**Background**

Rural utilities run 24 kV three-phase overhead lines with few staff and long drives between faults. They need an outdoor pole-mounted vacuum circuit breaker with its own disconnector, so that one lineman can clear and isolate a branch from the ground, and padlock it before work starts. The maker is a switchgear works with metal and resin shops.

**Goals**

- Carry 630 A at 50 Hz; break 20 kA and carry it for 4 s, with a 50 kA peak.
- Withstand 125 kV impulse and 65 kV for one minute.
- Trip on overcurrent even when the control supply is dead.
- Close and open from a 220 V DC supply, or by hand with a hook stick. On the supply, be ready to close again within 10 s.
- Show a visible isolating gap that can't be opened or closed under load, and can be padlocked in both positions.
- Last 10,000 breaker operations and 2,000 disconnector operations.

**Constraints**

- Fits within 1300 mm along the cross-arm, 1050 mm deep and 1000 mm high, in every position; at most 180 kg, lifted by crane.
- Stands on the cross-arm's four M10 studs, at 1028 x 184 mm.
- Incoming conductors: DIN 43673 bar end, 40 mm wide. Earth: M12.
- Each terminal takes a 500 N conductor pull.
- Hook stick pull: at most 250 N for repeated strokes, 500 N for a single one.
- Sun, rain, frost and dirty air: 25 mm of outdoor creepage per kV. Enclosure IP54.
- 600 a year. A mid-priced product: tenders are won on price, but a failure on the line costs more than the saving.
- This volume won't pay for press tools or die-casting dies. Skilled welding and fitting labour is available.

---

## What the line and the lineman ask

A 50 kA peak tries to blow closed contacts apart. For one contact spot of 0.8 mm radius on a 54 mm disc, the force is about 10⁻⁷ × 50,000² × ln(27/0.8) = 880 N. I take 2000 N per pole, 6000 N in all. Creepage outdoors is 25 × 24 = 600 mm. For a 125 kV impulse I plan on at least 220 mm of air.

## Keeping 24 kV apart within 180 kg

1. **Three standing resin poles on a shallow earthed box.** The alternative is one steel tank with the interrupters in air. Three 98 mm bottles with 220 mm of air all round need about 1174 x 538 x 624 mm. In 2.5 mm sheet that is 67 kg before any bushing. Each interrupter is instead cast into epoxy under a silicone jacket, so the box holds no line voltage: 990 x 225 x 209 mm.

2. **Pole pitch 380 mm.** The tightest place between phases is at the bolts through the blade tips, where 303 mm of air remains.

3. **Disconnector behind the poles, blades swinging upward.** Above the poles, a blade 324 mm from hinge to contact bolt would take the height from 867 to about 1190 mm. Swinging sideways through 80°, neighbouring blades would end about 65 mm apart. Behind the poles they stay in their own phase's plane. The incoming side stands on glass-fibre posts with 36 mm cores. A 500 N pull gives 126 N m at the fitting's edge, or 27 MPa.

4. **Current transformers on the poles.** The lower terminal, a 28 mm copper bar, leaves through a 60 mm resin spigot. That puts 16 mm of insulation round it, and a cast ring transformer slides over. A free-standing transformer would need its own insulator.

## Closing fast with a small motor, or with none

5. **A stored spring.** The contacts move 13 mm, then the contact springs yield 3 mm more. These and the opening springs take 41 J. At 0.65 m/s the 16 mm last 25 ms, so a direct drive would need 1.6 kW. A magnetic actuator would need a charged capacitor and couldn't close by hand on a dead supply. One closing spring gives (820 + 1760)/2 N × 50 mm = 64 J.

6. **Charging.** A 32 rpm worm gear motor drives the camshaft through 17:68 teeth at 8 rpm, so even a full turn takes 7.5 s. The spring asks at most about 34 N m, and the motor gives 40 before losses. By hand, a ratchet takes 40° per pull: five pulls for 187°. At the ring, 157 mm out, that is 217 N square to the lever, and up to 243 N straight down while it stands 27° up. The motor's pawl is lifted off and two hand teeth are missing past dead centre, so neither can force the closing latch.

7. **One shaft line for three poles.** The cam lifts an output lever; two link plates turn three bell cranks of 120:48 mm, which push up the insulating drive rods. Each pole's length is set on an M20 x 1.5 thread.

## Holding 4400 N, releasing it with a small coil

8. **Trip latch.** Closed, the plates carry 6000 × 48/120 + 2 × 490 = 3380 N. On a 120 mm lever that is 406 N m, and 4400 N at the latch roller, 92 mm out. The latch face is an arc about its own pivot, so this force doesn't turn it. The trip coil gives 150 N × 66 mm = 9.9 N m. At 70 % voltage half of that remains, against about 3 N m needed.

9. **Tripping without a supply.** The transformers' current feeds a delay board and charges a capacitor. Its pulse frees a magnet-held plunger: 120 N × 39 mm = 4.7 N m on the same latch.

10. **Ending the stroke.** A 50 J oil damper takes the opening blow, and a cross tie leads it to both box walls.

## Making the wrong order impossible

11. **Interlock.** With the breaker closed, a slotted strap bars the disconnector. As the blades lift, a spring turns a shaft by 12°: its finger bars the closing latch and its switch opens the closing coil's circuit. If the spring fails, the strap drives the shaft. A pawl keeps a closed breaker from being fired again. The stop sector has a padlock hole for each position.

## Making 600 a year

- **Box, frames, cranks:** S235 and S355, laser cut, folded and welded. The shell is one 2.5 mm blank between 4 mm end plates. The mechanism's bearing seats are bored after welding.
- **Poles, transformers, drive rods:** epoxy, gelled under pressure in moulds. Inner cores need draft, so the pole's bore is smooth.
- **Pole jackets, post and push rod sheds:** silicone, injected over the insulators.
- **Latches:** investment cast, because hub, hook and strike pins would otherwise be a welded stack; case hardened and ground.
- **Cam and the shafts in needle bearings:** case-hardening steel; the cam's track is milled, the shafts' seats ground.
- **Copper path outside the interrupters:** cut, turned or milled, then silver plated; the foil link is tinned.
- **Bought:** motor, coils, switches, bearings, freewheel, damper, relay, heater, socket and fasteners.

## Putting it together

1. Weld and coat the box and disconnector frame.
2. Braze the interrupters, cushion them in silicone, cast and jacket the poles.
3. From each pole's mouth, fit foil link, drive rod, contact spring and push head.
4. Bolt poles and brackets to the roof; pin the bell cranks.
5. Build the mechanism on the bench and raise it onto two dowels. Fit motor and coils from below.
6. Hook the closing spring in slack; two nuts on its yoke draw it out.
7. Add interlock, damper frame and the mechanism's wiring, then link plates and opening springs; set each pole.
8. Fit the socket with its wiring, pointers and levers, then the transformers with their leads.
9. Bolt on the disconnector, fit blades and push rods, test, and close the cover.

## Check against the brief

| Target | Verdict |
|---|---|
| 630 A | To be tested; 3.1 A/mm² in the foil link beside its 24 mm hole, and up to 4.5 in the lower terminal's fork at its first bolt |
| 20 kA, 4 s, 50 kA peak | Not shown: at the fork's first bolt, 143 A/mm² for 4 s would melt copper if no heat flowed off. That flow must be worked out, or fork and foil link thickened, before the test |
| 125 kV, 65 kV | Missed with dew in the pole's bore; otherwise to be tested |
| Trip on dead supply | To be tested; estimated 0.15 s at 700 A from an empty capacitor |
| 220 V DC or hand operation | Met: motor and coils, or hook stick levers, whose pulls are judged below |
| Ready again in 10 s | Met: 7.5 s for a full turn |
| Visible gap, interlock, padlock | Met in layout; the gap, about 255 mm between bare metal, to be tested |
| 10,000 and 2,000 operations | To be tested, once the fatigue of the closing spring's hooks, bent to about 1060 MPa, is worked out |
| 1300 x 1050 x 1000 mm | Met: 1144 mm from the disconnector's handle to the right foot, 920 mm deep, and 903 mm high with the blades up |
| 180 kg | Estimated at 135 to 155 kg; to be weighed |
| Studs, bar end, M12 earth | Met: slots at 1028 x 184 mm; 40 mm pad with 13.5 mm holes 40 mm apart; M12 bolt |
| 500 N conductor pull | To be tested; 27 MPa in the post |
| 250 N repeated pull | Up to 243 N before friction, so in doubt; the charging lever must be longer, then tested |
| 500 N single pull | Missed on opening: 112 N m / 0.272 m = 412 N at friction 0.15 holds only square to the arm; straight down it is 112 / 0.148 = 757 N. That arm must stand nearer level and be longer; to be tested |
| 600 mm outdoor creepage | About 607 mm along the push rod; to be measured, and its sheds widened if that falls short |
| IP54 | To be tested |
| Sun, rain, frost | Open: blades to be tested under ice, and the disconnector shaft's 0.01 mm of zinc proved or thickened |
| 600 a year, no press tools or dies | Open: the interrupters' caps and shields need a process, and mould and furnace hours a sum |
| Mid price | Not costed |

**Weak spots. The first must be cured before release; creepage and the latch's timing stay open.** The model doesn't have that cure yet.

- The pole's smooth bore has only about 310 mm of creepage, so it depends on a 10 W heater to keep dew out. On a dead supply, dew could let the line flash over to the box above a lineman closing by hand, so the bore itself must withstand dew, and be tested wet with the heater off. That need is missed. Still to be worked out are ribs that a mould core can leave, or a ribbed silicone lining, with room for the foil link to pass.
- Outdoor creepage has almost no reserve.
- A trip command during closing acts only once the cam has passed, by estimate within 60 ms.
- The trip latch must rise in about 12 ms, before the cam lets go at 15 ms or later. A flywheel on the camshaft buys that time. Both times must be measured in frost; if they cross, the trip spring must be stronger.
- The closing spring's coils pass the camshaft's head with 1.5 mm to spare.
- The breaker can't be slung from its box alone. The centre of mass lies so far back that rear eyes on the roof, or carrying bails on the ends, would let it tip over and fall on the riggers. So the roof has two front eyes only, and two more are welded on the disconnector arms, 220 mm behind the poles' axes. They stand on the arms' flanges, because a shackle in a hole below couldn't reach round the flange. The slings go to all four from a spreader beam, clear of the outer transformers.

design.py (build123d, millimetres) builds the pieces and their assembly, and ends with product, the parts list, where each made piece names the folder of its shop programs. Its other words: bodies: what moves as one, the first standing still; joins: how the copies of a body hold; joints: a tree, each at 0 in the pose drawn; stops: copies that meet at the end of a range; loops: pins that close a linkage; couples: gears, screws, belts and cables; followers: pushed along until they touch; springs: their two ends; cables: drawn only; order: each copy with the way it comes from, and how far; show: about six seconds of the product at work; stands: false if it is held, hung or bolted down; mounted: what a wall, door or bench holds; yearly: how many are made in a year; spec: the ratings, loads, sizes and flows of such a product; drives: what moves each axis; tools: tool points with their payload; harnesses: wires and cables with their ends, holds and runs, cut to length; fills: oil, gas, sand, potting or vacuum in a vessel, not drawn. Part 1 of 8:

FILE: design.py
"""Outdoor pole-mounted vacuum circuit breaker, 24 kV, 630 A, 20 kA, with current transformers and disconnector."""

from functools import cache
from math import acos, asin, atan2, cos, degrees, dist, hypot, radians, sin, sqrt, tan

from build123d import *


def polar(centre, radius, angle):
    return (centre[0] + radius * cos(radians(angle)), centre[1] + radius * sin(radians(angle)))


def heading(start, end):
    return degrees(atan2(end[1] - start[1], end[0] - start[0]))


def swung(point, angle, pivot=(0, 0)):
    """Where a point of a lever lies when the lever stands at that angle on that pivot."""
    return polar(pivot, hypot(*point), heading((0, 0), point) + angle)


def hook_ends(spring, start, end, pins):
    """The ends of an extension spring whose hooks lie round two pins of those diameters."""
    return [polar(point, s * (d + spring[1] + PRESS) / 2, heading(start, end)) for point, d, s in zip((start, end), pins, SIDES)]


def corners(width, height):
    return [(u * width / 2, v * height / 2) for u in (-1, 1) for v in (-1, 1)]


RATED_KV = 24
ZERO = (0, 0)
SIDES = (-1, 1)
STANDING = (Align.CENTER, Align.CENTER, Align.MIN)
PITCH = {3: 0.5, 4: 0.7, 5: 0.8, 6: 1, 8: 1.25, 10: 1.5, 12: 1.75, 20: 1.5}  # M20 is a fine thread
CLEAR = {3: 3.4, 4: 4.5, 5: 5.5, 6: 6.6, 8: 9, 10: 11, 12: 13}
RUN, PRESS = 0.06, 0.04  # a running fit's play and a press fit's interference, both on the shaft
PLATED_RUN = 0.12  # of a plated shaft in a pressed bush: the zinc takes 0.02 of it, and the bush closes by 0.03
CUP_FIT, RACE_FIT = 0.016, 0.005  # a drawn cup's housing is N6, and the shaft in its needles h6
EDGE, RELIEF, RELIEF_L = 0.5, {6: 4.6, 8: 6.2, 12: 9.4}, 2  # the chamfer of a turned edge; the groove at a thread's end
SLIT = 2  # of a clamp
BRAZE_GAP = 0.1  # on the diameter
END_PLAY, SLIP = 0.2, 0.2  # along a pin or shaft; on the diameter of a hole that slips over a spigot

# Standard parts; washers as (outside, bore, thickness)
HEXAGON = {3: 5.5, 4: 7, 5: 8, 6: 10, 8: 13, 10: 16, 12: 18, 20: 24, 25: 30}
WASHER = {5: (15, 5.3, 1.2), 8: (16, 8.4, 1.6), 10: (18, 10.5, 1.6), 12: (24, 13, 2.5)}
WASHER_T = {d: sizes[2] for d, sizes in WASHER.items()}
CONICAL, SAFETY_WASHER = {8: (18, 8.4, 2), 10: (23, 10.5, 2.5), 12: (29, 13, 3)}, {5: (9, 5.3, 0.9)}
FOOT_WASHER, DISC_SPRING, SPRING_WASHER, BONDED_SEAL = (28, 10.5, 4), (28, 10.2, 1.7), (14.8, 8.1, 2), (7, 4.1, 1)
GROOVE, CLIP_D, CLIP_T = {8: 6, 10: 8, 12: 9}, {8: 12, 10: 16, 12: 18.5}, {8: 0.7, 10: 1, 12: 1.1}  # E-clips DIN 6799, by the shaft's diameter
CIRCLIP_GROOVE, CIRCLIP_T = 19, 1.2  # DIN 471
SHIM, SUNK_HEAD = {20: (28, 20.1, 0.5)}, 2.24  # DIN 988; the head of ISO 10642, in diameters

# Box
BOX_L, BOX_D, BOX_H, WALL, END_T = 990, 225, 209, 2.5, 4
SKIRT_OUT, SKIRT_TOP, SKIRT_KNEE, SKIRT_LOW = 8, 69, 55, 25
FRONT, REAR, END, ROOF = -BOX_D / 2, BOX_D / 2, BOX_L / 2, BOX_H - WALL
INNER_L, SKIRT_IN = BOX_L - 2 * END_T, REAR + SKIRT_OUT - WALL
FOOT_W, FOOT_SLOT, FOOT_BOLT_OUT, FOOT_BOLT_Y, FOOT_BOLT_L = 36, (18, 14), 19, 92, 25
RIM_W, RIM_T, RIM_Z, GASKET_T, GASKET_FITTED, COVER_T, COVER_STOP = 16, 6, 34, 4, 2.5, 1.5, (9, 6.2)
BREATHER_AT, BREATHER_D = (330, 65), 12
COVER_SCREWS = [(x, s * (SKIRT_IN - RIM_W / 2)) for x in range(-450, 451, 180) for s in SIDES] + [(s * (INNER_L - RIM_W) / 2, 0) for s in SIDES]
EYE_W, EYE_H, EYE_T, EYE_HOLE, EYE_X, EYE_Y = 34, 24, 5, 18, 194, 104.5
BOSS_D, BOSS_H, BOSS_GRID = 18, 18, (80, 156)
CASE_W, CASE_H, CASE_D, CASE_T, CASE_AT, CASE_SEAL, CASE_SCREW = 62, 124, 24, 1, (2, 139), 2, (14, -26)
CASE_WIRE_HOLE, CASE_BOARD, CASE_POSTS, BOARD_AT, TRAY_T, TRAY_SCREWS = (0, -48), (52, 88), (44, 80), (0, 15), 3, [(0, -28), (0, 40)]
BOARD_T, BOARD_HOLE, SPACER, SPACER_H, GROMMET_D, GROMMET_BORE, CASE_GASKET_T = 1.6, 3.2, (4.5, 3.1), 3, 20, 14, 3
END_TAG, END_TAG_AT, END_TAG_PITCH = (54, 16), (10, 52), 40
NAMEPLATE, NAMEPLATE_AT = (130, 82), (35, 161)
STATE_PLATE, STATE_PLATE_AT = (128, 68), (189, 168)
CHARGE_PLATE, CHARGE_PLATE_AT, CHARGE_PLATE_PITCH, PLATE_POST = (116, 30), (-204, 85), 104, (8, 5)
PLATE_T, PLATE_MARGIN, PLATE_STAND, PLATE_BRACKET_T, RIVET_HOLE = 1, 8, 13, 1.5, 3.1
SOCKET_AT, SOCKET_FLANGE, SOCKET_GRID, SOCKET_HOLE, SOCKET_GASKET_T, SOCKET_SEAL = (381, 139), 54, 43, 37, 2.5, 2
SOCKET_T, SOCKET_THREAD, SOCKET_H, SOCKET_CAP_SEAT, SOCKET_CAP_DEPTH = 3, 42, 22, 8, 14
EARTH_AT, EARTH_BOSS_D, EARTH_BOSS_H, EARTH_TAG_TILT = (477, 87), 22, 16, -58
GLAND_Z, GLAND_D = 100, 25
RAILS, RAIL_L, RAIL_STUDS = [(45, 137), (333, 141)], 210, 192
STUD_FLANGE, STUD_HOLE = 7.5, 8  # the rail's weld studs and the holes that clear their flanges
ROOF_BAR, ROOF_SEAT, NUT_BAR = (25, 214, 10), (124, 1.5), (35, 92, 10)  # the seat: length and depth

# Wiring
BOARD_NETS = ["SA", "SB", "SC", "SN", "GND", "+24V", "STORE", "RELEASE"]
STRIP_NETS = ["MOTOR+", "MOTOR-", "CHARGED", "CLOSE-", "TRIP-", "RELEASE", "STORE", "IA", "STAR", "IB", "STAR", "IC", "STAR", "CLOSE+", "TRIP+",
              "SIGNAL", "OPEN", "CLOSED"]
STRIP_PITCH, STRIP_HALF, STRIP_ENTRY = 6.2, 21, 22
RAIL_UNITS = {  # place, width, the terminals from the left, and the sides on which wires enter
    "Terminal strip": ((75, RAILS[0][1]), 112, range(1, len(STRIP_NETS) + 1), SIDES),
    "Anti-pumping relay": ((-26, RAILS[0][1]), 40, ("A2a", "A2b", "A1", "12", "11a", "11b"), (-1,)),
    "Heater": ((273, RAILS[1][1]), 28, ("L", "N"), (1,)),
    "Interposing transformer": ((349, RAILS[1][1]), 90, ("A", "B", "C", "N", "SA", "SB", "SC", "SN"), (1,)),
    "Trip capacitor": ((409, RAILS[1][1]), 27, ("P1", "P2", "M1", "M2"), (1,)),
}
SOCKET_PINS, SOCKET_BACK, SOCKET_CUP = [polar(ZERO, 12, 36 * k) for k in range(10)] + corners(7, 7), 18, 5
AUX_W, AUX_TERMINALS, LIMIT_W = 44, [(s * 8, z) for z in range(13, 42, 7) for s in SIDES], 18
CHARGE_TABS, INTERLOCK_TABS = {11: -12.5, 12: -7.5, 14: -2.5, 21: 2.5, 24: 7.5, 22: 12.5}, {11: -8, 12: 0, 14: 8}
BRIDGE_W, BRIDGE_T, BRIDGE_L, BRIDGE_SPAN, BRIDGE_H = 6, 1.5, 34, 16, 7.5
REAR_BRIDGES = {"lower": (75, (-440, -330, -195, -60, 10, 50, 90, 140, 260, 330)), "upper": (190, (70, 110, 150, 290, 380, 436))}  # z, and each x
END_BRIDGES = {"left": (100, (-20, 40)), "right": (145, (-45, 60))}  # z, and each y
EARTH_STUD_AT, EARTH_FLANGE, EARTH_LUG_T, PLATE_TIE = (185, 156), (13, 2), 1.3, (-398, 100)
TIE_HOLES = [polar(PLATE_TIE, 7, s * 90) for s in SIDES]

# Shafts through the front wall, as (x, z)
SWITCH_AXIS, FLAG_AXIS, CAM_AXIS, STATE_AXIS = (-345, 156), (-204, 154), (-163, 133), (200, 95)
SPINDLE_D, SPINDLE_FLATS, BUSH_D, BUSH_T, BUSH_SPIGOT, BUSH_CIRCLE = 12, 9, 42, 4, 20, 15.5
BUSH_SCREWS = [polar(ZERO, BUSH_CIRCLE, a) for a in (30, 150, 270)]
WALL_BOSS_H, POINTER_BOSS_D, SLEEVE_D, STUB_L = 5, 26, 16, 12.5
FLAG_BUSH, LOCK_BUSH = (14, 10), (20, 16)  # bronze bushes, as (outside, length)
BUSH_SEAT, BUSH_OUT = FRONT - WALL_BOSS_H, FRONT - WALL_BOSS_H - BUSH_T
BUSH_IN, LEVER_BUSH_IN, BUSH_SEAL_ROOM, BOSS_SPIGOT = FRONT + 5.5, FRONT + 4, (24.4, 1.2), 24
LEVER_END, INNER_END, PILOT = (16, 11), (19, 13), (8, 9)  # a lever shaft's ends, as (diameter, across flats); its pilot in the camshaft
LEVER_W, LEVER_T, LEVER_HUB, LEVER_HOLE, RING_D, RING_BORE = 30, 4, (22, 24), [d + SLIP for d in LEVER_END], 58, 44
SWITCH_ARM, SWITCH_TILT, SWITCH_Y, SWITCH_CRANK, SWITCH_BENDS, SWITCH_THROW, SWITCH_TAG_AT = 117, 3.5, -149, 9, (20, 38), 14, 66
CHARGE_ARM, CHARGE_TILT, CHARGE_Y, CHARGE_THROW, CHARGE_TAG_AT = 157, 27, -160, 45, 107
TAG, TAG_PITCH = (46, 29), 37
POINTER_L, POINTER_T, FLAG_Y, FLAG_TILT, FLAG_THROW, STATE_Y, STATE_TILT = 70, 2, -122, 250, 40, -131, 134

# Sheds, as (root under the rim, root over the rim, the rim's radius, the roots' blend; a negative blend is a chamfer)
POLE_SHED, NECK_SHED, CT_SHED, TAIL_SHED = (3, 6, 1.5, 4), (2.5, 2.5, 1.25, 1.5), (1.8, 1.8, 1.1, 1.5), (2, 5, 1.25, 2)
POST_SHED, PUSH_SHED = (-1, 9, 1.25, -1), (1.5, 5, 1, -1)  # their small root blends are chamfers
ROD_SHED, COLLAR_SHED = (2.5, 2.5, 1.5, -1.5), (2, 2, 1, -1)

# Poles
POLE_PITCH = 380
POLES = (-POLE_PITCH, 0, POLE_PITCH)
POLE_FOOT, POLE_FOOT_R, POLE_FOOT_EDGE, POLE_FOOT_TOP, POLE_TOP, POLE_DOME = 164, 24, 4, 243, 808, 22
CORE_LOW, CORE_HIGH, SHED_PITCH, WAIST = 68, 65, 30, (470, 590)
LOW_SHEDS = [(WAIST[0] - SHED_PITCH * k, (96, 102)[k % 2]) for k in range(7, -1, -1)]
HIGH_SHEDS = [(WAIST[1] + SHED_PITCH * k, (95, 101)[k % 2]) for k in range(7)]
WAIST_FINS = [(-30, 82), (0, 88), (30, 82)]  # place along y, half width
FIN_T, FIN_BOW, FIN_BLEND = 3.5, 3, 5
SEAM = (0.8, 0.8)  # the ridge that the mould's halves leave down the front
LINE_Z, NECK_R, NECK_END, NECK_SHEDS = 529, 36, 126, [(92, 47), (105, 47), (118, 47)]
SKIN, POLE_BORE, POLE_BOLTS, INSERT_D, INSERT_H = 4, 112, 116, 18, 24
SPIGOT_R, SPIGOT_END = 30, 266
COVER_BOX, COVER_Z, COVER_Y, COVER_WALL, COVER_SILL = (43, 52, 32), 810, 2, 2, 20
TERMINAL_BLOCK, TERMINAL_Z, PAD_W, PAD_T, PAD_L, PAD_RISE, PAD_CORNER, PAD_HOLE, PAD_HOLES = (38, 47, 28), 811, 38, 8, 60, 28, 3, 12, (20, 48)
TERMINAL_SCREW_D, TERMINAL_SCREWS, TERMINAL_SEAT = 6, [(17.5, 7), (17.5, 21)], (13, 11.5)  # the seat's inner corner

# Interrupter and the drive under it, contacts open
GAP, WIPE = 13, 3
STROKE = GAP + WIPE
BOTTLE_R, BOTTLE_WALL, BOTTLE_Z, BOTTLE_H, CAP_H, CAP_T, CAP_BEND, CUSHION = 49, 6, 617, 160, 12, 1.2, 3, 2
BOTTLE_LOW, BOTTLE_HIGH = BOTTLE_Z - CAP_H, BOTTLE_Z + BOTTLE_H + CAP_H
CAP_R, PILOT_H, RIB_R, RIB_HALF = BOTTLE_R - BOTTLE_WALL / 2, 1, 39.5, 4  # a land on each end of the envelope centres its cap; the rib carries the shield
CAP_LINE, PILOT_R = [(CAP_R, 0), (CAP_R, 6), (33, CAP_H - CAP_T / 2)], CAP_R - CAP_T / 2 - BRAZE_GAP
STEM_D, STEM_FLAT, STEM_FLAT_L, STEM_LOW, STEM_TOP, CONTACT_D, CONTACT_T, CONTACT_Z = 25, 11.5, 78, 557, 849, 54, 8, 714
STEM_COLLAR, CONTACT_SOCKET, CONTACT_SLOT = 34, (16, 3), 3
CONTACT_SLOTS = [(swung((12, 0), a), swung((12, 28), a)) for a in range(0, 360, 90)]
SHIELD_T, SHIELD_R, SHIELD_Z, SHIELD_H, BELLOWS_D, BELLOWS_H, GUIDE_D, GUIDE_SPAN, GUIDE_PLAY = 1, (38.5, 41.5), 677, 75, (48, 36), 58, 32, (-3, 20), 0.1
BELLOWS_TOP, END_SHIELD_Z, GETTER = BOTTLE_LOW + CAP_T + BELLOWS_H, BOTTLE_HIGH - CAP_T - SHIELD_T, (44, 36, 1)
BAR_D, BAR_START, BAR_END, BAR_FLAT, BAR_SCREW_Y, BAR_THREAD = 28, 28, 306, 9, 38, 20
BAR_HEAD, BAR_FLAT_END, BAR_SCREWS = (48, 20), 50, [(s * 11, BAR_SCREW_Y) for s in SIDES]  # the upset head gives the foil link 720 mm2 of joint face
FORK_START, FORK_FLAT, FORK_BOLTS = SPIGOT_END + 2, 10.5, [(y, LINE_Z) for y in (278, 297)]  # the bar's outer end is slotted for the hinge lug
BAR_KEY = (90, 102, 1.5)  # the groove that keys the bar in the resin: from, to, depth
BAR_RIB = (63, 23, 54, 1)  # the resin over the bar's end, so that the mould's core leaves downward: width, from and to, draft
CLAMP, CLAMP_Z, CLAMP_H, TAPER, TAPER_L, FOIL_W, FOIL_T = (60, 40, 14), 555, 20, 1 / 5, 22, 58, 6
FOIL_BACK, FOIL_BEND, FOIL_END, FOIL_CORNER, FOIL_HOLE = -33, 9, 10, 16, 24  # the link's 60 foils of 0.1 are drawn and bent as one strip
FOIL_TOP, FOIL_LOW = CLAMP_Z - FOIL_T / 2, LINE_Z - BAR_FLAT - FOIL_T / 2
FOIL_LINE = [(20, FOIL_TOP), (FOIL_BACK, FOIL_TOP), (FOIL_BACK, FOIL_LOW), (BAR_SCREW_Y + FOIL_END, FOIL_LOW)]
FOIL_PLATE_W, FOIL_PLATE_T = 44, 3  # spreads 2 x 12 kN over the soft, welded end: 35 MPa
ROD_LOW, ROD_TOP, ROD_CORE, ROD_WAIST, ROD_SOCKET, KNURL_D, KNURL_START, STUD_COLLAR, STUD_IN = 302, 499, 17, 13, 25, 20, 13, 6, 16
ROD_RIBS = [(14 + 16 * k, 28) for k in range(12)]
ROD_SKIRT = (22, 26, 50)  # inner and outer radius, length: with it over the earthed flange and spring there are 255 of air and 580 of creepage
BOLT_SHOULDER, BOLT_TOP, BOLT_THREAD = CLAMP_Z - FOIL_T - CONICAL[12][2], STEM_LOW + 20, 27
BOLT_LOW, BOLT_SOCKET = ROD_TOP + STUD_COLLAR, STUD_IN + 5
SPRING_FITTED, SEAT_T, FLANGE_D, FLANGE_T, SPRING_GUIDE, PLUNGER_D, PLUNGER_LOW, PLUNGER_THREAD = 62, 4, 40, 6, (22, 12), 14, 224, 18
SEAT_Z, SEAT_BARREL, SEAT_FLATS, SEAT_THREAD = ROD_LOW - FLANGE_T - SPRING_FITTED - SEAT_T, 30, (27, 6), 17
HEAD_D, HEAD_LOW, HEAD_TOP, HEAD_TAP_Z, HEAD_FLAT, HEAD_WINDOW = 28, 127, 186, 135, 12, (10.6, 40, 5)
HEAD_THREAD, HEAD_SHANK, HEAD_NUT_H, SETTING = 20, 18.5, 5, 2.5  # each pole's length is set, by that much either way, by turning its spring seat
SEAT_LOW = HEAD_TOP + SETTING + HEAD_NUT_H

# Current transformers
CT_R, CT_FRONT, CT_BACK, CT_EDGE, CT_SHEDS = 91, 155, 248, 9, [(135, 75), (143, 75)]
TAIL_Y, TAIL_R, TAIL_LOW, TAIL_SHEDS = 202, 20, 219, [(246 + 32 * k, 39) for k in range(6)]
TAIL_NECK, TAIL_TOP, TAIL_BLEND = (22, 27), LINE_Z - CT_R + 10, 9  # the radii between which the tail widens into the ring
COLLAR_SHEDS, COLLAR_BORES = [(CT_BACK + 6, 62), (CT_BACK + 15, 55)], (58.5, 27.3)
CT_PRIMARY, CT_SECONDARY, CT_WIRE = 600, 5, 1.6
CT_CORE, CT_CORE_W, CT_BUILD, CONDUIT_D, CONDUIT_WALL, CONDUIT_BEND, CONDUIT_IN, LEAD_D = (56, 68), 30, 4, 19, 1.5, 40, 16, 8
CONDUIT_LINE = [(TAIL_Y, TAIL_LOW + CONDUIT_IN), (TAIL_Y, GLAND_Z), (REAR + 7, GLAND_Z)]

# Coil springs, as (outside, wire, active coils, free length)
CONTACT_SPRING = (37, 7, 5, 70)  # 1450 N as the contacts meet, 2000 N closed
CLOSING_SPRING = (49, 7.5, 24, 252)  # 820 to 1760 N over 50: 64 J, of which the opening and contact springs take 41
OPENING_SPRING = (26, 4, 29, 170)  # 150 to 490 N over 40, each of two
BLADE_SPRING = (17, 2.7, 2, 17.8)  # 300 N on the tongue
TRIP_SPRING = (11, 1.4, 6, 30)  # 18 to 56 N: it has the trip latch behind the roller in 12 ms, and the cam lets go after 15 to 22
INTERLOCK_SPRING = (12, 1.4, 26, 55)  # 0.8 N m on the interlock shaft, at the least
PAWL_SPRING, LATCH_SPRING, LEVER_SPRING, FEELER_SPRING = (8, 0.7, 10, 22), (8, 0.8, 15, 27), (10, 1, 31, 50), (7, 0.8, 45, 49)
HOOK_PIN_D, NECK, NECK_W, NECK_IN = 3, {3: 2, 5: 3.5, 6: 4}, 2, 2  # a spring hangs in a neck near its pin's end

# Linkage in the box, as (x, z)
PIVOT_Z, CRANK_SHORT, CRANK_LONG, CRANK_T, PIN_D = 172, 48, 120, 10, 12
HALF_SWING = degrees(asin(STROKE / 2 / CRANK_SHORT))
CRANK_AXES = [(x + CRANK_SHORT, PIVOT_Z) for x in POLES]
OUTPUT_AXIS = (-228, PIVOT_Z)
CRANK_PINS = [swung((0, -CRANK_LONG), HALF_SWING, axis) for axis in CRANK_AXES]
HEAD_PINS = [swung((-CRANK_SHORT, 0), HALF_SWING, axis) for axis in CRANK_AXES]
OUTPUT_PIN = swung((0, -CRANK_LONG), HALF_SWING, OUTPUT_AXIS)
LINK_Z, LINK_W, LINK_T, LINK_IN, LINK_TRAVEL = OUTPUT_PIN[1], 22, 4, 5.5, STROKE * CRANK_LONG / CRANK_SHORT
FORK_PIN, LINK_SPACERS, LINK_SPACER_D = (STATE_AXIS[0] + LINK_TRAVEL / 2, LINK_Z), (-110, 330), 16
BRACKET, BRACKET_WAIST, BRACKET_T, CHEEK_T, CHEEK_IN, HEAD_BUSH_D, HEAD_BUSH_COLLAR = 144, (80, 85), 6, 5, 5.5, 35, (40, 20)
FRAME_IN, FRAME_T, FRAME_W, FRAME_LOW, ANCHOR_OUT, OPENER_Y = 50, 3, 110, 42, 43, 32
OPENER_NECK, OPENER_NECK_HALF, OPENER_END = 9, 2.25, 7  # the groove in which an opening spring hangs, and the pin beyond its middle
ANCHOR_COLLAR, ANCHOR_SHANK = (20, 4, 17), 14  # diameter, thickness, across flats
DAMPER_Z, DAMPER_D, DAMPER_L, DAMPER_STROKE, DAMPER_BAR, DAMPER_SCREWS = 95, 25, 90, 10, (12, 50), 32
DAMPER_NOSE = swung((6, -78), HALF_SWING, CRANK_AXES[1])
DAMPER_NOSE_R = 11
DAMPER_X = DAMPER_NOSE[0] + DAMPER_NOSE_R
AUX_SCREWS = [(0, -22), (0, 22)]
FRAME_WINDOW, FRAME_WINDOW_Z = (74, 60, 10), 159
CROSS_TIE_Z, CROSS_TIE_T, CROSS_TIE_LAP, CROSS_TIE_W, CROSS_TIE_END = 92, 6, 8, 36, 100  # it takes the damper's blow to both walls, in their own plane
WALL_LUG, WALL_LUG_X, WALL_LUG_PITCH, WALL_LUG_HOLE_Y = (50, 32, 8), 289, 30, 88
RESET_PIN, RESET_PIN_D, RESET_PIN_END, RESET_ROD_D, RESET_COLLAR = (-144, LINK_Z), 10, -54, 6, (22, 3)  # the opening links draw the overcurrent release's plunger back

# Spring mechanism
SIDE_T, SIDE_FRONT, SIDE_REAR, SHAFT_D, NEEDLE, TRIP_NEEDLE = 6, -74, 30, 20, (26, 10), (14, 10)
BEARING_RING_D, TRIP_RING_D, RING_H = 36, 22, NEEDLE[1] - SIDE_T  # rings on the plates house the needle bearings' cups over their whole width
REAR_WINDOWS = [[(-268, 58), (-220, 58), (-198, 80), (-198, 140), (-268, 140)], [(-126, 84), (-90, 84), (-90, 166), (-126, 166)]]  # for greasing rollers and latches
FRONT_WINDOWS = [[(-386, 64), (-366, 64), (-356, 52), (-312, 52), (-312, 138), (-386, 138)], [(-236, 86), (-192, 86), (-192, 138), (-236, 138)],
                 [(-134, 92), (-106, 92), (-106, 168), (-134, 168)]]
HANGERS, HANGER, HANGER_STUDS, PILLARS, PILLAR_D = (-272, -95), 20, (-8, 11), [(-172, 72), (-75, 72)], 12
HANGER_SPIGOT, DOWEL, DOWEL_Y, DOWEL_HOLE = (12, 5), (8, 16), -47, 8.1  # they put the camshaft within 0.1 of the charging shaft
HANGER_TOP, FRAME_THREAD, TRIP_JOURNAL, TRIP_SHAFT_D, FLAG_JOURNAL = ROOF - ROOF_BAR[2] + ROOF_SEAT[1], 14, 10, 22, 8
HANGER_Z, HANGER_THREAD, CATCH_STUD, CATCH_SHANK, CATCH_BOSS_D = HANGER_TOP - HANGER / 2, 11.5, 10, (11, 23), 18  # the shank: plain, and in all
ROLLER_AT, ROLLER_R, ROLLER_W, CATCH_AT, CATCH_R = (10, -55), 16, 15, (0, -92), 11
OVERLIFT = 0.4  # at the push heads: the cam carries the latch roller 0.8 past the trip latch, which rises behind it and takes the load
CAM_STROKE = STROKE + OVERLIFT
OUTPUT_IN, OUTPUT_T, OUTPUT_HUB = 10, 5, 28
CAM_T, CAM_PIN_R, CAM_PIN_D, CHARGED, CAM_RISE, CAM_DWELL = 12, 23, 10, 187, (195, 255, 325), 333
CAM_PIN_COLLAR, CLOSE_ROLLER_D = (13, 13.4), 14
KEY, KEY_DEPTH, KEYWAY = 6, 3.5, SHAFT_D / 2 + 2.8
BACKSTOP, BACKSTOP_HUB_D, BACKSTOP_HOUSING_D, BACKSTOP_Y = (47, 14), 30, 56, CAM_T / 2 + SHIM[SHAFT_D][2] + END_PLAY  # roller freewheel 20 x 47 x 14
CRANK_R, CRANK_PIN_D, CRANK_PIN_BODY, CRANK_Y, CLOSER_Y, CLOSER_ANCHOR, ANCHOR_T = 25, 14, 18, 39, 78, (-460, CAM_AXIS[1]), 4
FLYWHEEL_R, FLYWHEEL_HOLE, FLYWHEEL_HOLES = 66, 24, [polar(ZERO, 34, a) for a in range(-120, 121, 60)]
EYE_BUSH_D, EYE_BUSH_W, EYE_BUSH_GROOVE = 28, 14, (20, 8)  # the bush in the closing spring's hook
YOKE, YOKE_STUDS, YOKE_STUD_L, YOKE_STUD_FLANGE = (30, 100, 10), [(0, -40), (0, 40)], 70, 9  # the studs' nuts draw the closing spring out by 44
MODULE, WHEEL_TEETH, PINION_TEETH, WHEEL_T, WHEEL_HUB, WHEEL_Y, MOTOR_ANGLE = 1.5, 68, 17, 10, (30, 1.8), -63, -20
WHEEL_HOLE, WHEEL_HOLES = 22, [polar(ZERO, 32, a) for a in range(110, 360, 60)]
MOTOR_AXIS = polar(CAM_AXIS, MODULE * (WHEEL_TEETH + PINION_TEETH) / 2, MOTOR_ANGLE)
MOTOR_Y, MOTOR_END, MOTOR_FEET = -48, (10, 8), [polar(ZERO, 37, a) for a in (75, 330, 255)]
PINION_BORE = (MOTOR_END[0], MOTOR_END[1] + 0.1)  # it centres on the round; the shaft is bought, so the flats' play is in the bore
MOTOR_FOOT_T, STANDOFF_L, STANDOFF_THREAD = 10, MOTOR_Y - SIDE_FRONT, 14
RATCHET_TEETH, RATCHET_ROOT, RATCHET_TIP, RATCHET_T, HAND_RATCHET_Y, MOTOR_RATCHET_Y = 18, 19, 22.5, 8, -90, -53
PAWL_PIVOT, PAWL_TAIL, PAWL_POST, PAWL_T, PAWL_PIN_D = (25.5, 21), (37, 23), (41, 0), 7, 8
HAND_PAWL, HOLD_PAWL, MOTOR_PAWL = 80, 260, 30  # the teeth on which they lie
PAWL_HEEL, PAWL_LIFT, LIFTER_D = (26, 44), 17, 22  # a collar on the first pillar holds the motor's pawl off its tooth from 185 to 197 degrees
PAWL_COLLAR, HOLD_COLLAR, PAWL_COLLAR_D, HOLD_COLLAR_D = 2.4, 10.4, 12, 14
ARM_Y, ARM_T, ARM_HUB_R, ARM_EAR, ARM_ANCHOR, WALL_POST_D = -101, 5, 15, (40, -10), polar(CAM_AXIS, 85, 42), 6
LIMB_L, LIMB_HALF, CHARGE_LIMB, SWITCH_LIMB, WALL_PIN_D, WALL_PIN_R = 55, 6, -110, -90, 16, 52  # a limb behind the wall ends each lever's throw
LIMB_CLEAR = degrees(asin((LIMB_HALF + WALL_PIN_D / 2) / WALL_PIN_R))
WALL_PINS = [polar(CAM_AXIS, WALL_PIN_R, CHARGE_LIMB + a) for a in (LIMB_CLEAR, -CHARGE_THROW - LIMB_CLEAR)]
WALL_PINS += [polar(SWITCH_AXIS, WALL_PIN_R, SWITCH_LIMB + s * (SWITCH_THROW + LIMB_CLEAR)) for s in SIDES]
ECCENTRIC_R, ECCENTRIC_OFF, ECCENTRIC_T, FEELER_ARM, FEELER_ANGLE, FEELER_TAIL, FEELER_POST = 20, 4.8, 5, 16, -92, (18, 70), (-268, 172)
FEELER_T, FEELER_SLEEVE, FEELER_Y = 5, 4.2, -84.5
FEELER_NOSE = polar(FLAG_AXIS, FEELER_ARM, FEELER_ANGLE)
LATCH_Y, LATCH_T, TRIP_AXIS, TRIP_THROW, CLOSE_THROW = -19, 8, (-290, 89), 13, 7.5
CATCH_OPEN, CATCH_SHUT = swung(CATCH_AT, HALF_SWING, OUTPUT_AXIS), swung(CATCH_AT, -HALF_SWING, OUTPUT_AXIS)
TRIP_LINE, TRIP_BITE = heading(TRIP_AXIS, CATCH_SHUT), 2.5
TRIP_RIDE = degrees(asin((CATCH_R + TRIP_BITE) / dist(TRIP_AXIS, CATCH_OPEN))) - heading(TRIP_AXIS, CATCH_OPEN) + TRIP_LINE
TRIP_ARMS = [(40, 129), (39, 275), (66, 180)]  # strike pins for the rocker, the overcurrent release and the trip coil
CLOSE_LINE = heading(OUTPUT_AXIS, CAM_AXIS) + degrees(asin(CAM_PIN_R / dist(OUTPUT_AXIS, CAM_AXIS)))
CAM_PIN = polar(ZERO, CAM_PIN_R, CLOSE_LINE + 90 + CHARGED)
CLOSE_TAIL, CLOSE_TAIL_R, CLOSE_STRIKE, STRIKE_D, STRIKE_L, ROCKER_STRIKE_L, POST_D = (-302, 162), 8, (-236, 116), 6, 44, 18, 5
CLOSE_REST = swung((28, -CLOSE_TAIL_R - POST_D / 2), heading(OUTPUT_AXIS, CLOSE_TAIL), OUTPUT_AXIS)
CLOSE_HUB, CLOSE_KNEE, CLOSE_TOE = (28, 30), (-338, 141), (-411, 128.4)  # the toe stands over the interlock's finger
BLOCK_PIVOT, BLOCK_PIN_AT, BLOCK_PIN, BLOCK_GAP, BLOCK_SWING = (-350, 139), (0, -83), (8, 22), 1.3, 36  # the pawl that bars closing a closed breaker
BLOCK_PIN_SHUT, BLOCK_REST, BLOCK_EAR = swung(BLOCK_PIN_AT, -HALF_SWING, CRANK_AXES[0]), (-364, 136.5), polar(BLOCK_PIVOT, 18, -45)
BLOCK_POST = polar(BLOCK_EAR, dist(PAWL_TAIL, PAWL_POST), 64)
ROCKER_Y, ROCKER_T, ROCKER_FINGERS, ROCKER_ARM, ROCKER_STUB = -29, 6, (19.5, -62), 32, 10.5
ROCKER_HOOKS = [(SWITCH_AXIS[0] - ROCKER_ARM, SWITCH_AXIS[1] + s * 5) for s in SIDES]
LATCH_FITTED, TRIP_HOOK, CLOSE_HOOK = 42, polar(ZERO, 25, TRIP_ARMS[1][1]), polar(ZERO, 46, heading(OUTPUT_AXIS, CLOSE_STRIKE))
LATCH_PINS = [swung(TRIP_HOOK, -TRIP_RIDE, TRIP_AXIS), swung(CLOSE_HOOK, 0, OUTPUT_AXIS)]
LATCH_HOOKS = list(zip(LATCH_PINS + ROCKER_HOOKS, [NECK[POST_D]] * 2 + [NECK[HOOK_PIN_D]] * 2, (22, 145, 228, 132)))  # pin, its neck's diameter, the spring's heading
TRIP_FITTED = 35
LATCH_SPRINGS = [(TRIP_SPRING, TRIP_FITTED)] + [(LATCH_SPRING, LATCH_FITTED)] * 3
LATCH_POSTS = [polar(hook, fitted - (d + NECK[POST_D]) / 2 - spring[1] - PRESS, a) for (hook, d, a), (spring, fitted) in zip(LATCH_HOOKS, LATCH_SPRINGS)]
COIL, TRIP_COIL, COIL_L, COIL_STROKE, COIL_PLUNGER_D, COIL_REACHES = 30, 44, 45, 8, 8, (4, 10, 33)
COIL_NOSES = [((-356, 80.5), 90), ((-249.5, 116), 0), ((-250, 50), 180)]  # trip coil, closing coil, overcurrent release
COIL_LUG, COIL_LUG_TAB, COIL_FOOT_T, COIL_SCREWS = (14, 30, 6), 10, 4, (6, 24)  # each coil is screwed to its lug from below
COIL_SEATS = [(-34.5, (TRIP_COIL + COIL_LUG[0]) / 2), (-6.5, -COIL / 2), (-COIL_L - COIL_LUG[0] / 2, -COIL / 2)]  # from its nose, between its screws
LOBE_R, LIMIT_T, LIMIT_NOSE, LIMIT_PRESSED, LIMIT_TRAVEL = 8, 10, 7.5, 1.5, 2.5  # a lobe presses each limit switch
LOBE_TO_SWITCH, CHARGE_LOBE = LOBE_R + LIMIT_NOSE - LIMIT_PRESSED, FLYWHEEL_R + 3 - LOBE_R
LOBE_DWELL = 25  # the charge switch keeps the closing coil fed until the roller has left the latch
LIMIT_AT, LIMIT_SCREWS = polar(CAM_AXIS, CHARGE_LOBE + LOBE_TO_SWITCH, 0), [(14, -11), (14, 11)]

# Disconnector, as (y, z)
LEAN, HINGE, LUG_R, BLADE_W, BLADE_T, TONGUE_T = 16, (318, 562), 19, 40, 6, 10
TONGUE_SPAN, TONGUE_H, TONGUE_BEVEL, BRAZE_SEAT, BLADE_SPACER_D = (-17, 30), 56, 2, (TONGUE_T + 0.15, 3), 14
BLADE_ROD, BLADE_BOLT, BLADE_POST, BLADE_L, BLADE_HOLE = 118, 324, 333, 366, 10.1
BLADE_IN = (TONGUE_T - PRESS) / 2
BLADE_OUT = BLADE_IN + BLADE_T
BLADE_PIN_L, BLADE_PIN_HOLE, SPLIT_PIN_D = 30, 25.5, 3.2
ISO_AXIS, ISO_D, ISO_THROW, ISO_ENDS, ISO_CHAMFER = (295, 142), 25, 65, (-600, 504), 1.5
ISO_CRANK, ISO_CRANK_ANGLE, HUB_D, HUB_L, HUB_PIN, HUB_PIN_D = 130, -30, 40, 40, 9, 8
ROD_PINS = [polar(ISO_AXIS, ISO_CRANK, ISO_CRANK_ANGLE), polar(HINGE, BLADE_ROD, -LEAN)]
PUSH_L = dist(*ROD_PINS)
PUSH_START, PUSH_BODY, PUSH_CORE, PUSH_FITTING, PUSH_COLLAR = 46, 332, 16, (26, 56), 16.5
ROD_PIN_D, ROD_EYE_D, ROD_EYE_T, ROD_EYE_IN, ROD_EYE_THREAD = 10, 22, 9, 18, 34
PUSH_SHEDS = [(34 + 33 * k, (36, 27)[k % 2]) for k in range(9)]
POST_H, POST_UNDER, POST_CORE, POST_FITTING, POST_FLANGE, POST_SCREWS = 306, 48, 36, (46, 62), (52, 3), 30
POST_NECKS = [28, 26, 24, 24, 24, 24, 26, 28]  # radii between the sheds
POST_SHEDS = [(35 + 40 * k, (67, 54)[k % 2]) for k in range(7)]
POST_FLOOR, PUSH_FLOOR = 18, 28  # of the fittings, under the glass fibre cores
POST_FOOT = swung((BLADE_POST, -POST_UNDER - POST_H), -LEAN, HINGE)
LINE_PAD, LINE_PAD_D, LINE_PAD_END, LINE_HOLE, LINE_HOLES = 40, 58, 112, 13.5, (52, 92)
HOOD_W, HOOD_T, HOOD_MOUTH, HOOD_TOP, HOOD_CHIN, HOOD_LOW, HOOD_NOTCH, HOOD_LIP = 52, 2, -33, 27, -17, -25, 26, -14
HOOD_RIB, HOOD_STRETCH = 8, 0.6
TIP_SEAT = BLADE_OUT + 14  # where the blade springs bear on their washers
SIDE_ARM_T, SIDE_ARM_W, SIDE_ARM_TOP, SIDE_ARM_LOW, SIDE_ARM_KNEE = 4, 46, 205, 74, 321
FLANGE_HOLES, ARM_EYE = (12, 34), (12, 220)  # the top flange's holes, from the knee; its lifting eye, from the arm's outer face, and y
SIDE_ARM_TAIL, ARM_BOLT_IN, ARM_BOLTS_Z = [(554, 121), (540, 70)], 27, (100, 170)
BEAM, BEAM_WALL, BEAM_AHEAD, POST_SEAT_W, POST_SEAT_T, ISO_BUSH_D = 40, 2.5, 38, 60, 10, 32
HANDLE_X, HANDLE_T, HANDLE_L, HANDLE_W, HANDLE_ANGLES, HANDLE_HUB_D, HANDLE_HUB_L, HANDLE_TAG_AT = -600, 5, 272, 50, (123, -24), 42, 54, 125
HANDLE_EYE, HANDLE_TAPER = 38, 160
STOP_R, STOP_ANGLE, STOP_PIN_D, STOP_FOOT, BEARING_D, BEARING_SPIGOT, BEARING_L = 38, 120, 16, (28, 14), 44, 38, 16
STOP_AT, STOP_PIP = polar(ISO_AXIS, STOP_R, STOP_ANGLE), (5, 2)  # a hole in the left arm places the stop pin for welding
PADLOCK_R, PADLOCK_ANGLE, PADLOCK_D, LUG_W, LUG_X = 58, 196, 10, 24, -459
PADLOCK_AT, BOND_EAR, BOND_Z, BOND_LUG_T = polar(ISO_AXIS, PADLOCK_R, PADLOCK_ANGLE), (0, -42), 180, 2  # the shaft's earth lead

# Interlock, as (y, z). The closed disconnector holds the shaft against its spring by the slotted strap. As the blades lift, the spring turns the shaft on:
# a finger bars the closing latch, and a switch breaks the closing coil's circuit. The closing breaker turns it back, until its pin bars the strap.
# Should the spring fail to, the slot's near end drives the shaft 10 of those 12 degrees, and it stays there until the blades are home again.
LOCK_AXIS, LOCK_D, LOCK_R, LOCK_RING, LOCK_DISC, LOCK_PIN_D, LOCK_X = (0, 69), 16, 15, (56, 13), (47, 6), 10, -519
STRAP_ROOM = HANDLE_T + 1  # on the crank pin, between its collar and the washer
LOCK_SPLIT_X = LOCK_X - STRAP_ROOM / 2 - WASHER_T[10] - SPLIT_PIN_D / 2
LOCK_SEAT_D, LOCK_CRANK, LOCK_CRANK_ANGLE = 14, 36, 138
LOCK_BOSS_D, LOCK_PIN_SEAT, LINK_SCREW_D, LINK_SCREW_L, LINK_SHOULDER, LINK_SCREW_HEAD = 28, 8, 10, 9, 4.6, (14, 4, 10)
INNER_DISC_T, DISC_PIN, DISC_PIN_ANGLE, INNER_LINK_X = 10, (5, 45), -35, POLES[0] - HEAD_FLAT - LINK_SHOULDER / 2
LOOSE_R, LOOSE_T, LOOSE_JOURNAL, LOOSE_SPACER, DOG_R = 13, 6, 8, (9, 6.2, 2.5), 5  # the loose crank on the shaft's inner end
LOOSE_X = INNER_LINK_X - LINK_SHOULDER / 2 - LOOSE_SPACER[2] - LOOSE_T
LOCK_INNER_X = LOOSE_X - 1 - INNER_DISC_T
LOCK_HALF = degrees(asin(STROKE / 2 / LOOSE_R))
LOCK_INNER_ANGLE, LOCK_OUTER_ANGLE = 180 + LOCK_HALF, 100
LOCK_INNER_PIN, LOCK_OUTER_PIN = polar(LOCK_AXIS, LOOSE_R, LOCK_INNER_ANGLE), polar(LOCK_AXIS, LOCK_R, LOCK_OUTER_ANGLE)
LOCK_TOP_PIN, LOCK_SLOT = polar(ISO_AXIS, LOCK_CRANK, LOCK_CRANK_ANGLE), 13.2
LOCK_L = dist(LOCK_TOP_PIN, LOCK_OUTER_PIN)
CLEVIS_L, CLEVIS_W, CLEVIS_NOSE, CLEVIS_SLOT, STRAP_START, LINK_ROD_THREAD = 44, 16, 9, 22, 140, 32
LOCK_TURN = 12  # the shaft's turn as the disconnector opens, until the lobe pin meets the loose crank
FINGER_R, FINGER_SPAN, LOCK_LOBE_R, LOCK_LOBE_ANGLE = 56, (95, 107), 26, -20
LOCK_DOG, LOCK_LOBE = (polar(ZERO, LOCK_LOBE_R, a - LOCK_TURN) for a in (0, LOCK_LOBE_ANGLE))
LOCK_SWITCH, LOCK_POST = polar((LOBE_TO_SWITCH, 0), LOCK_LOBE_R, LOCK_LOBE_ANGLE), (38, 74)  # from the shaft
LOCK_BRACKET_X, LOCK_BRACKET_T, LOCK_SPRING_X = LOCK_INNER_X - 1, 5, -389


# ---------------------------------------------------------------- sketches

def outline(points, plane=Plane.XY):
    """A polygon; a third number in a point rounds that corner, or chamfers it if negative."""
    with BuildSketch() as sketch:
        turning = sum(a[0] * b[1] - a[1] * b[0] for a, b in zip(points, [*points[1:], points[0]]))
        Polygon(*[p[:2] for p in points][::1 if turning > 0 else -1], align=None)
        for edge in sorted({p[2] for p in points if p[2:]} - {0}):
            eased = [v for v in sketch.vertices() if any(p[2:] == (edge,) and dist(p[:2], (v.X, v.Y)) < 1e-4 for p in points)]
            fillet(eased, edge) if edge > 0 else chamfer(eased, -edge)
    return plane * sketch.sketch


def contour(points):
    """Half the section of a round piece, as (radius, z)."""
    return outline(points, Plane.XZ)


def steps(start, *lengths, bore=0, lead=0, mouth=0):
    """Half the section of a shaft or bush from z = start, by (diameter, z at which it ends, chamfer there); lead chamfers the start, mouth the bore."""
    points = [(bore / 2, start, -mouth), (lengths[0][0] / 2, start, -lead)]
    for (d, z, *edge), (after, *_) in zip(lengths, [*lengths[1:], (bore,)]):
        points += [(d / 2, z, -sum(edge) * (d > after)), (after / 2, z, -sum(edge) * (d < after))]
    return contour(points[:-1] + [(bore / 2, lengths[-1][1], -mouth)])


def folded(line, t, plane, radius=None):
    """The section of sheet bent along that middle line, with an inside radius of one thickness."""
    radius, ways = radius or t, [heading(a, b) for a, b in zip(line, line[1:])]
    faces = {s: [] for s in SIDES}
    for point, before, after in zip(line, [ways[0], *ways], [*ways, ways[-1]]):
        turn = (after - before + 180) % 360 - 180
        for s in SIDES:
            corner = polar(point, s * t / 2 / cos(radians(turn / 2)), before + turn / 2 + 90)
            faces[s].append((*corner, radius if s * turn > 0 else radius + t) if abs(turn) > 1e-6 else corner)
    return outline(faces[1] + faces[-1][::-1], plane)


def lever(*arms, plane=Plane.XY):
    """A lever's outline: each arm runs from one round end to another, (point, radius, point, radius)."""
    with BuildSketch() as sketch:
        for a, ra, b, rb in arms:
            way, spread = heading(a, b), degrees(acos((ra - rb) / dist(a, b)))
            with BuildLine():
                Line(polar(a, ra, way - spread), polar(b, rb, way - spread))
                ThreePointArc(polar(b, rb, way - spread), polar(b, rb, way), polar(b, rb, way + spread))
                Line(polar(b, rb, way + spread), polar(a, ra, way + spread))
                ThreePointArc(polar(a, ra, way + spread), polar(a, ra, way + 180), polar(a, ra, way - spread))
            make_face()
    return plane * sketch.sketch


def inside_corners(builder):
    """The upright edges in the hollow corners of a flat piece."""
    face = builder.faces().sort_by(Axis.Z)[0]
    metal = lambda p: sum(face.is_inside(polar((p.X, p.Y), 0.05, a)) for a in range(5, 360, 10))
    return [edge for edge in builder.edges().filter_by(Axis.Z) if metal(edge.center()) > 19]


def circles(d, places=(ZERO,), plane=Plane.XY):
    with BuildSketch() as sketch:
        with Locations(*places):
            Circle(d / 2)
    return plane * sketch.sketch


def oblong(width, height, radius=0, at=ZERO, plane=Plane.XY):
    with BuildSketch() as sketch:
        with Locations(at):
            RectangleRounded(width, height, radius) if radius else Rectangle(width, height)
    return plane * sketch.sketch


def flatted(d, across, angle=0):
    """A bore with two flats, which carries torque."""
    with BuildSketch() as sketch:
        Circle(d / 2)
        Rectangle(d, across, rotation=angle, mode=Mode.INTERSECT)
    return sketch.sketch


def flats(across, z, angle=0):
    """What the mill takes off a shaft's end to leave two flats."""
    with BuildSketch(Plane.XY.offset(z)) as sketch:
        Rectangle(30, 30, rotation=angle)
        Rectangle(30, across - RUN, rotation=angle, mode=Mode.SUBTRACT)
    return sketch.sketch


def keyed():
    """The camshaft's bore with its DIN 6885 keyway, toward the spring crank."""
    with BuildSketch() as sketch:
        Circle(SHAFT_D / 2)
        RectangleRounded(KEYWAY, KEY, EDGE, align=(Align.MAX, Align.CENTER))
    return sketch.sketch


def shed_rim(low, high, centre, radius):
    """The corner in which a shed's flanks meet, rounded about that centre."""
    under, over = (heading(root, centre) + s * degrees(asin(radius / dist(root, centre))) for root, s in zip((low, high), SIDES))
    return (*polar(centre, radius / sin(radians(under - over) / 2), (under + over) / 2), radius)


def sheds(core, rows, under, over, rim, blend):
    """The points of a row of sheds, each (z, radius); core is a radius, or one for each stretch between sheds."""
    cores, points = core if isinstance(core, list) else [core] * (len(rows) + 1), []
    for (z, r), below, above in zip(rows, cores, cores[1:]):
        low, high = (below, z - under), (above, z + over)
        points += [(*low, blend), shed_rim(low, high, (r - rim, z), rim), (*high, blend)]
    return points


def gear(teeth, angle):
    """Involute teeth of 20 degrees, 0.1 of backlash to the pair; one tooth stands at that angle."""
    pitch_r = MODULE * teeth / 2
    base, root, tip = pitch_r * cos(radians(20)), pitch_r - 1.25 * MODULE, pitch_r + MODULE
    involute = lambda r: degrees(tan(acos(base / r)) - acos(base / r))
    half = lambda r: 90 / teeth - degrees(0.025 / pitch_r) + involute(pitch_r) - involute(r)
    radii = [max(base, root) + (tip - max(base, root)) * k / 4 for k in range(5)]
    with BuildSketch() as tooth:
        with BuildLine():
            for s in SIDES:
                Spline(*[polar(ZERO, r, s * half(r)) for r in radii])
                Line(ZERO, polar(ZERO, radii[0], s * half(radii[0])))
            CenterArc(ZERO, tip, -half(tip), 2 * half(tip))
        make_face()
    with BuildSketch() as sketch:
        Circle(root + 0.01)
        with PolarLocations(0, teeth, angle):
            add(tooth.sketch)
    return sketch.sketch


def level(z):
    return Plane.XY.offset(z)


def upright(y):
    """The plane of (x, z) at that y; it faces the front."""
    return Plane.XZ.offset(-y)


def across(x):
    """The plane of (y, z) at that x; it faces the right."""
    return Plane.YZ.offset(x)


THROUGH = dict(amount=1200, both=True, mode=Mode.SUBTRACT)
CUT = dict(mode=Mode.SUBTRACT)


# ---------------------------------------------------------------- box

BOSSES = [(STATE_AXIS[0] + u, v) for u, v in corners(*BOSS_GRID)]
BUSHED = [SWITCH_AXIS, CAM_AXIS, STATE_AXIS]
SOCKET_SCREWS = [swung(p, 0, SOCKET_AT) for p in corners(SOCKET_GRID, SOCKET_GRID)]
CHARGE_PLATE_SCREWS = [polar(CHARGE_PLATE_AT, s * CHARGE_PLATE_PITCH / 2, 0) for s in SIDES]
END_TAG_SCREWS = [polar(END_TAG_AT, s * END_TAG_PITCH / 2, 0) for s in SIDES]

ARM_BOLTS = [(s * (END - ARM_BOLT_IN), z) for s in SIDES for z in ARM_BOLTS_Z]
FOOT_INSERTS = corners(POLE_BOLTS, POLE_BOLTS)
BOARD_SCREWS = [swung(p, 0, BOARD_AT) for p in corners(*CASE_POSTS)]


def plate_screws(size):
    return corners(size[0] - 2 * PLATE_MARGIN, size[1] - PLATE_MARGIN - 2)


def make_box_shell():
    side, skirt, top = REAR - WALL / 2, REAR + SKIRT_OUT - WALL / 2, BOX_H - WALL / 2
    half = [(side, top), (side, SKIRT_TOP), (skirt, SKIRT_KNEE), (skirt, SKIRT_LOW)]
    with BuildPart() as shell:
        extrude(folded([(-y, z) for y, z in half[::-1]] + half, WALL, Plane.YZ), INNER_L / 2, both=True)
        extrude(circles(HEAD_BUSH_COLLAR[0] + 6, [(x, 0) for x in POLES]), **THROUGH)
        extrude(circles(CLEAR[10], [(x + u, v) for x in POLES for u, v in FOOT_INSERTS]), **THROUGH)
        extrude(circles(CLEAR[8], BOSSES), **THROUGH)
        for d, places in ((BUSH_SPIGOT + SLIP, [FLAG_AXIS]), (BOSS_SPIGOT + SLIP, BUSHED), (SOCKET_HOLE, [SOCKET_AT]), (CLEAR[4], SOCKET_SCREWS)):
            extrude(circles(d, places, Plane.XZ), BOX_D, **CUT)
        extrude(circles(GLAND_D + 0.3, [(x, GLAND_Z) for x in POLES], Plane.XZ), -BOX_D, **CUT)  # gland holes M25
        extrude(circles(CLEAR[10], ARM_BOLTS, Plane.XZ), -BOX_D, **CUT)
    return shell.part


@cache
def end_plate_blank():
    """An end plate with its foot toward +x; its outer face is x = 0."""
    half = [(REAR + SKIRT_OUT, 0), (REAR + SKIRT_OUT, SKIRT_KNEE), (REAR, SKIRT_TOP), (REAR, BOX_H, 2 * WALL)]
    with BuildPart() as plate:
        extrude(folded([(-END_T / 2, BOX_H), (-END_T / 2, END_T / 2), (FOOT_W, END_T / 2)], END_T, Plane.XZ), BOX_D, both=True)
        extrude(outline(half + [(-p[0], *p[1:]) for p in half[::-1]], Plane.YZ), FOOT_W, both=True, mode=Mode.INTERSECT)
        fillet(plate.edges().filter_by(Axis.Z).group_by(Axis.X)[-1], 10)
        with BuildSketch():
            with Locations(*[(FOOT_BOLT_OUT, s * FOOT_BOLT_Y) for s in SIDES]):
                SlotOverall(*FOOT_SLOT, rotation=90)
        extrude(amount=END_T, **CUT)
    return plate.part


def make_right_end_plate():
    with BuildPart() as plate:
        add(end_plate_blank())
        extrude(circles(3, END_TAG_SCREWS, Plane.YZ), **THROUGH)
        extrude(circles(CLEAR[3], [swung(p, 0, CASE_AT) for p in TRAY_SCREWS], Plane.YZ), **THROUGH)
        extrude(circles(GROMMET_D, [swung(CASE_WIRE_HOLE, 0, CASE_AT)], Plane.YZ), **THROUGH)
    return plate.part


def make_left_end_plate():
    with BuildPart() as plate:
        add(end_plate_blank())
        mirror(about=Plane.YZ, mode=Mode.REPLACE)
        extrude(circles(LOCK_BOSS_D + SLIP, [LOCK_AXIS], Plane.YZ), **THROUGH)
    return plate.part


def make_long_rim():
    with BuildPart() as rim:
        extrude(oblong(INNER_L, RIM_W), RIM_T)
        extrude(circles(6, [(x, 0) for x, y in COVER_SCREWS if y > 0]), **THROUGH)
    return rim.part


def make_short_rim():
    with BuildPart() as rim:
        extrude(oblong(RIM_W, 2 * (SKIRT_IN - RIM_W)), RIM_T)
        extrude(circles(6), **THROUGH)
    return rim.part


def make_cover_gasket():
    with BuildPart() as gasket:
        extrude(oblong(INNER_L - 2, 2 * SKIRT_IN - 2, 4), GASKET_T)
        extrude(oblong(INNER_L - 2 * RIM_W, 2 * (SKIRT_IN - RIM_W), 4), **THROUGH)
        extrude(circles(CLEAR[6], COVER_SCREWS), **THROUGH)
    return gasket.part


def make_bottom_cover():
    with BuildPart() as cover:
        extrude(oblong(INNER_L - 2, 2 * SKIRT_IN - 2, 4), COVER_T)
        extrude(circles(CLEAR[6], COVER_SCREWS), **THROUGH)
        extrude(circles(BREATHER_D + 0.3, [BREATHER_AT]), **THROUGH)
    return cover.part


def make_lifting_eye():
    with BuildPart() as eye:
        extrude(oblong(EYE_W, EYE_H, at=(0, -EYE_H / 2)), EYE_T / 2, both=True)
        extrude(circles(EYE_W), EYE_T / 2, both=True)
        extrude(circles(EYE_HOLE), **THROUGH)
    return eye.part


def make_blind_boss():
    with BuildPart() as boss:
        revolve(steps(0, (BOSS_D, BOSS_H, 1)))
        extrude(circles(8), BOSS_H - 4, **CUT)
    return boss.part


def make_earth_boss():
    with BuildPart() as boss:
        revolve(steps(0, (EARTH_BOSS_D, EARTH_BOSS_H, EDGE), bore=12))
    return boss.part


def make_pointer_boss():
    with BuildPart() as boss:
        revolve(steps(FRONT - BUSH_IN, (BUSH_SPIGOT, 0), (POINTER_BOSS_D, WALL_BOSS_H, EDGE), bore=FLAG_BUSH[0], lead=EDGE, mouth=EDGE))
    return boss.part


def make_bush_boss():
    """Its spigot locates it in the wall, which closes its tapped holes; the recess takes an O-ring 20 x 1.5 under the bush's flange."""
    with BuildPart() as boss:
        revolve(steps(-WALL, (BOSS_SPIGOT, 0), (BUSH_D, WALL_BOSS_H, EDGE), bore=BUSH_SPIGOT, lead=EDGE))
        extrude(circles(BUSH_SEAL_ROOM[0], plane=level(WALL_BOSS_H)), -BUSH_SEAL_ROOM[1], **CUT)
        extrude(circles(4, BUSH_SCREWS), **THROUGH)
    return boss.part


def make_plate_post():
    # Welded on, so that the charge plate's screws don't pierce the wall
    with BuildPart() as post:
        revolve(steps(0, (*PLATE_POST, EDGE), bore=3))
    return post.part


def make_wall_pin():
    # Welded inside the front wall; it takes a hand's full force on a lever
    with BuildPart() as pin:
        revolve(steps(0, (WALL_PIN_D, ARM_Y - FRONT - WALL, EDGE)))
    return pin.part
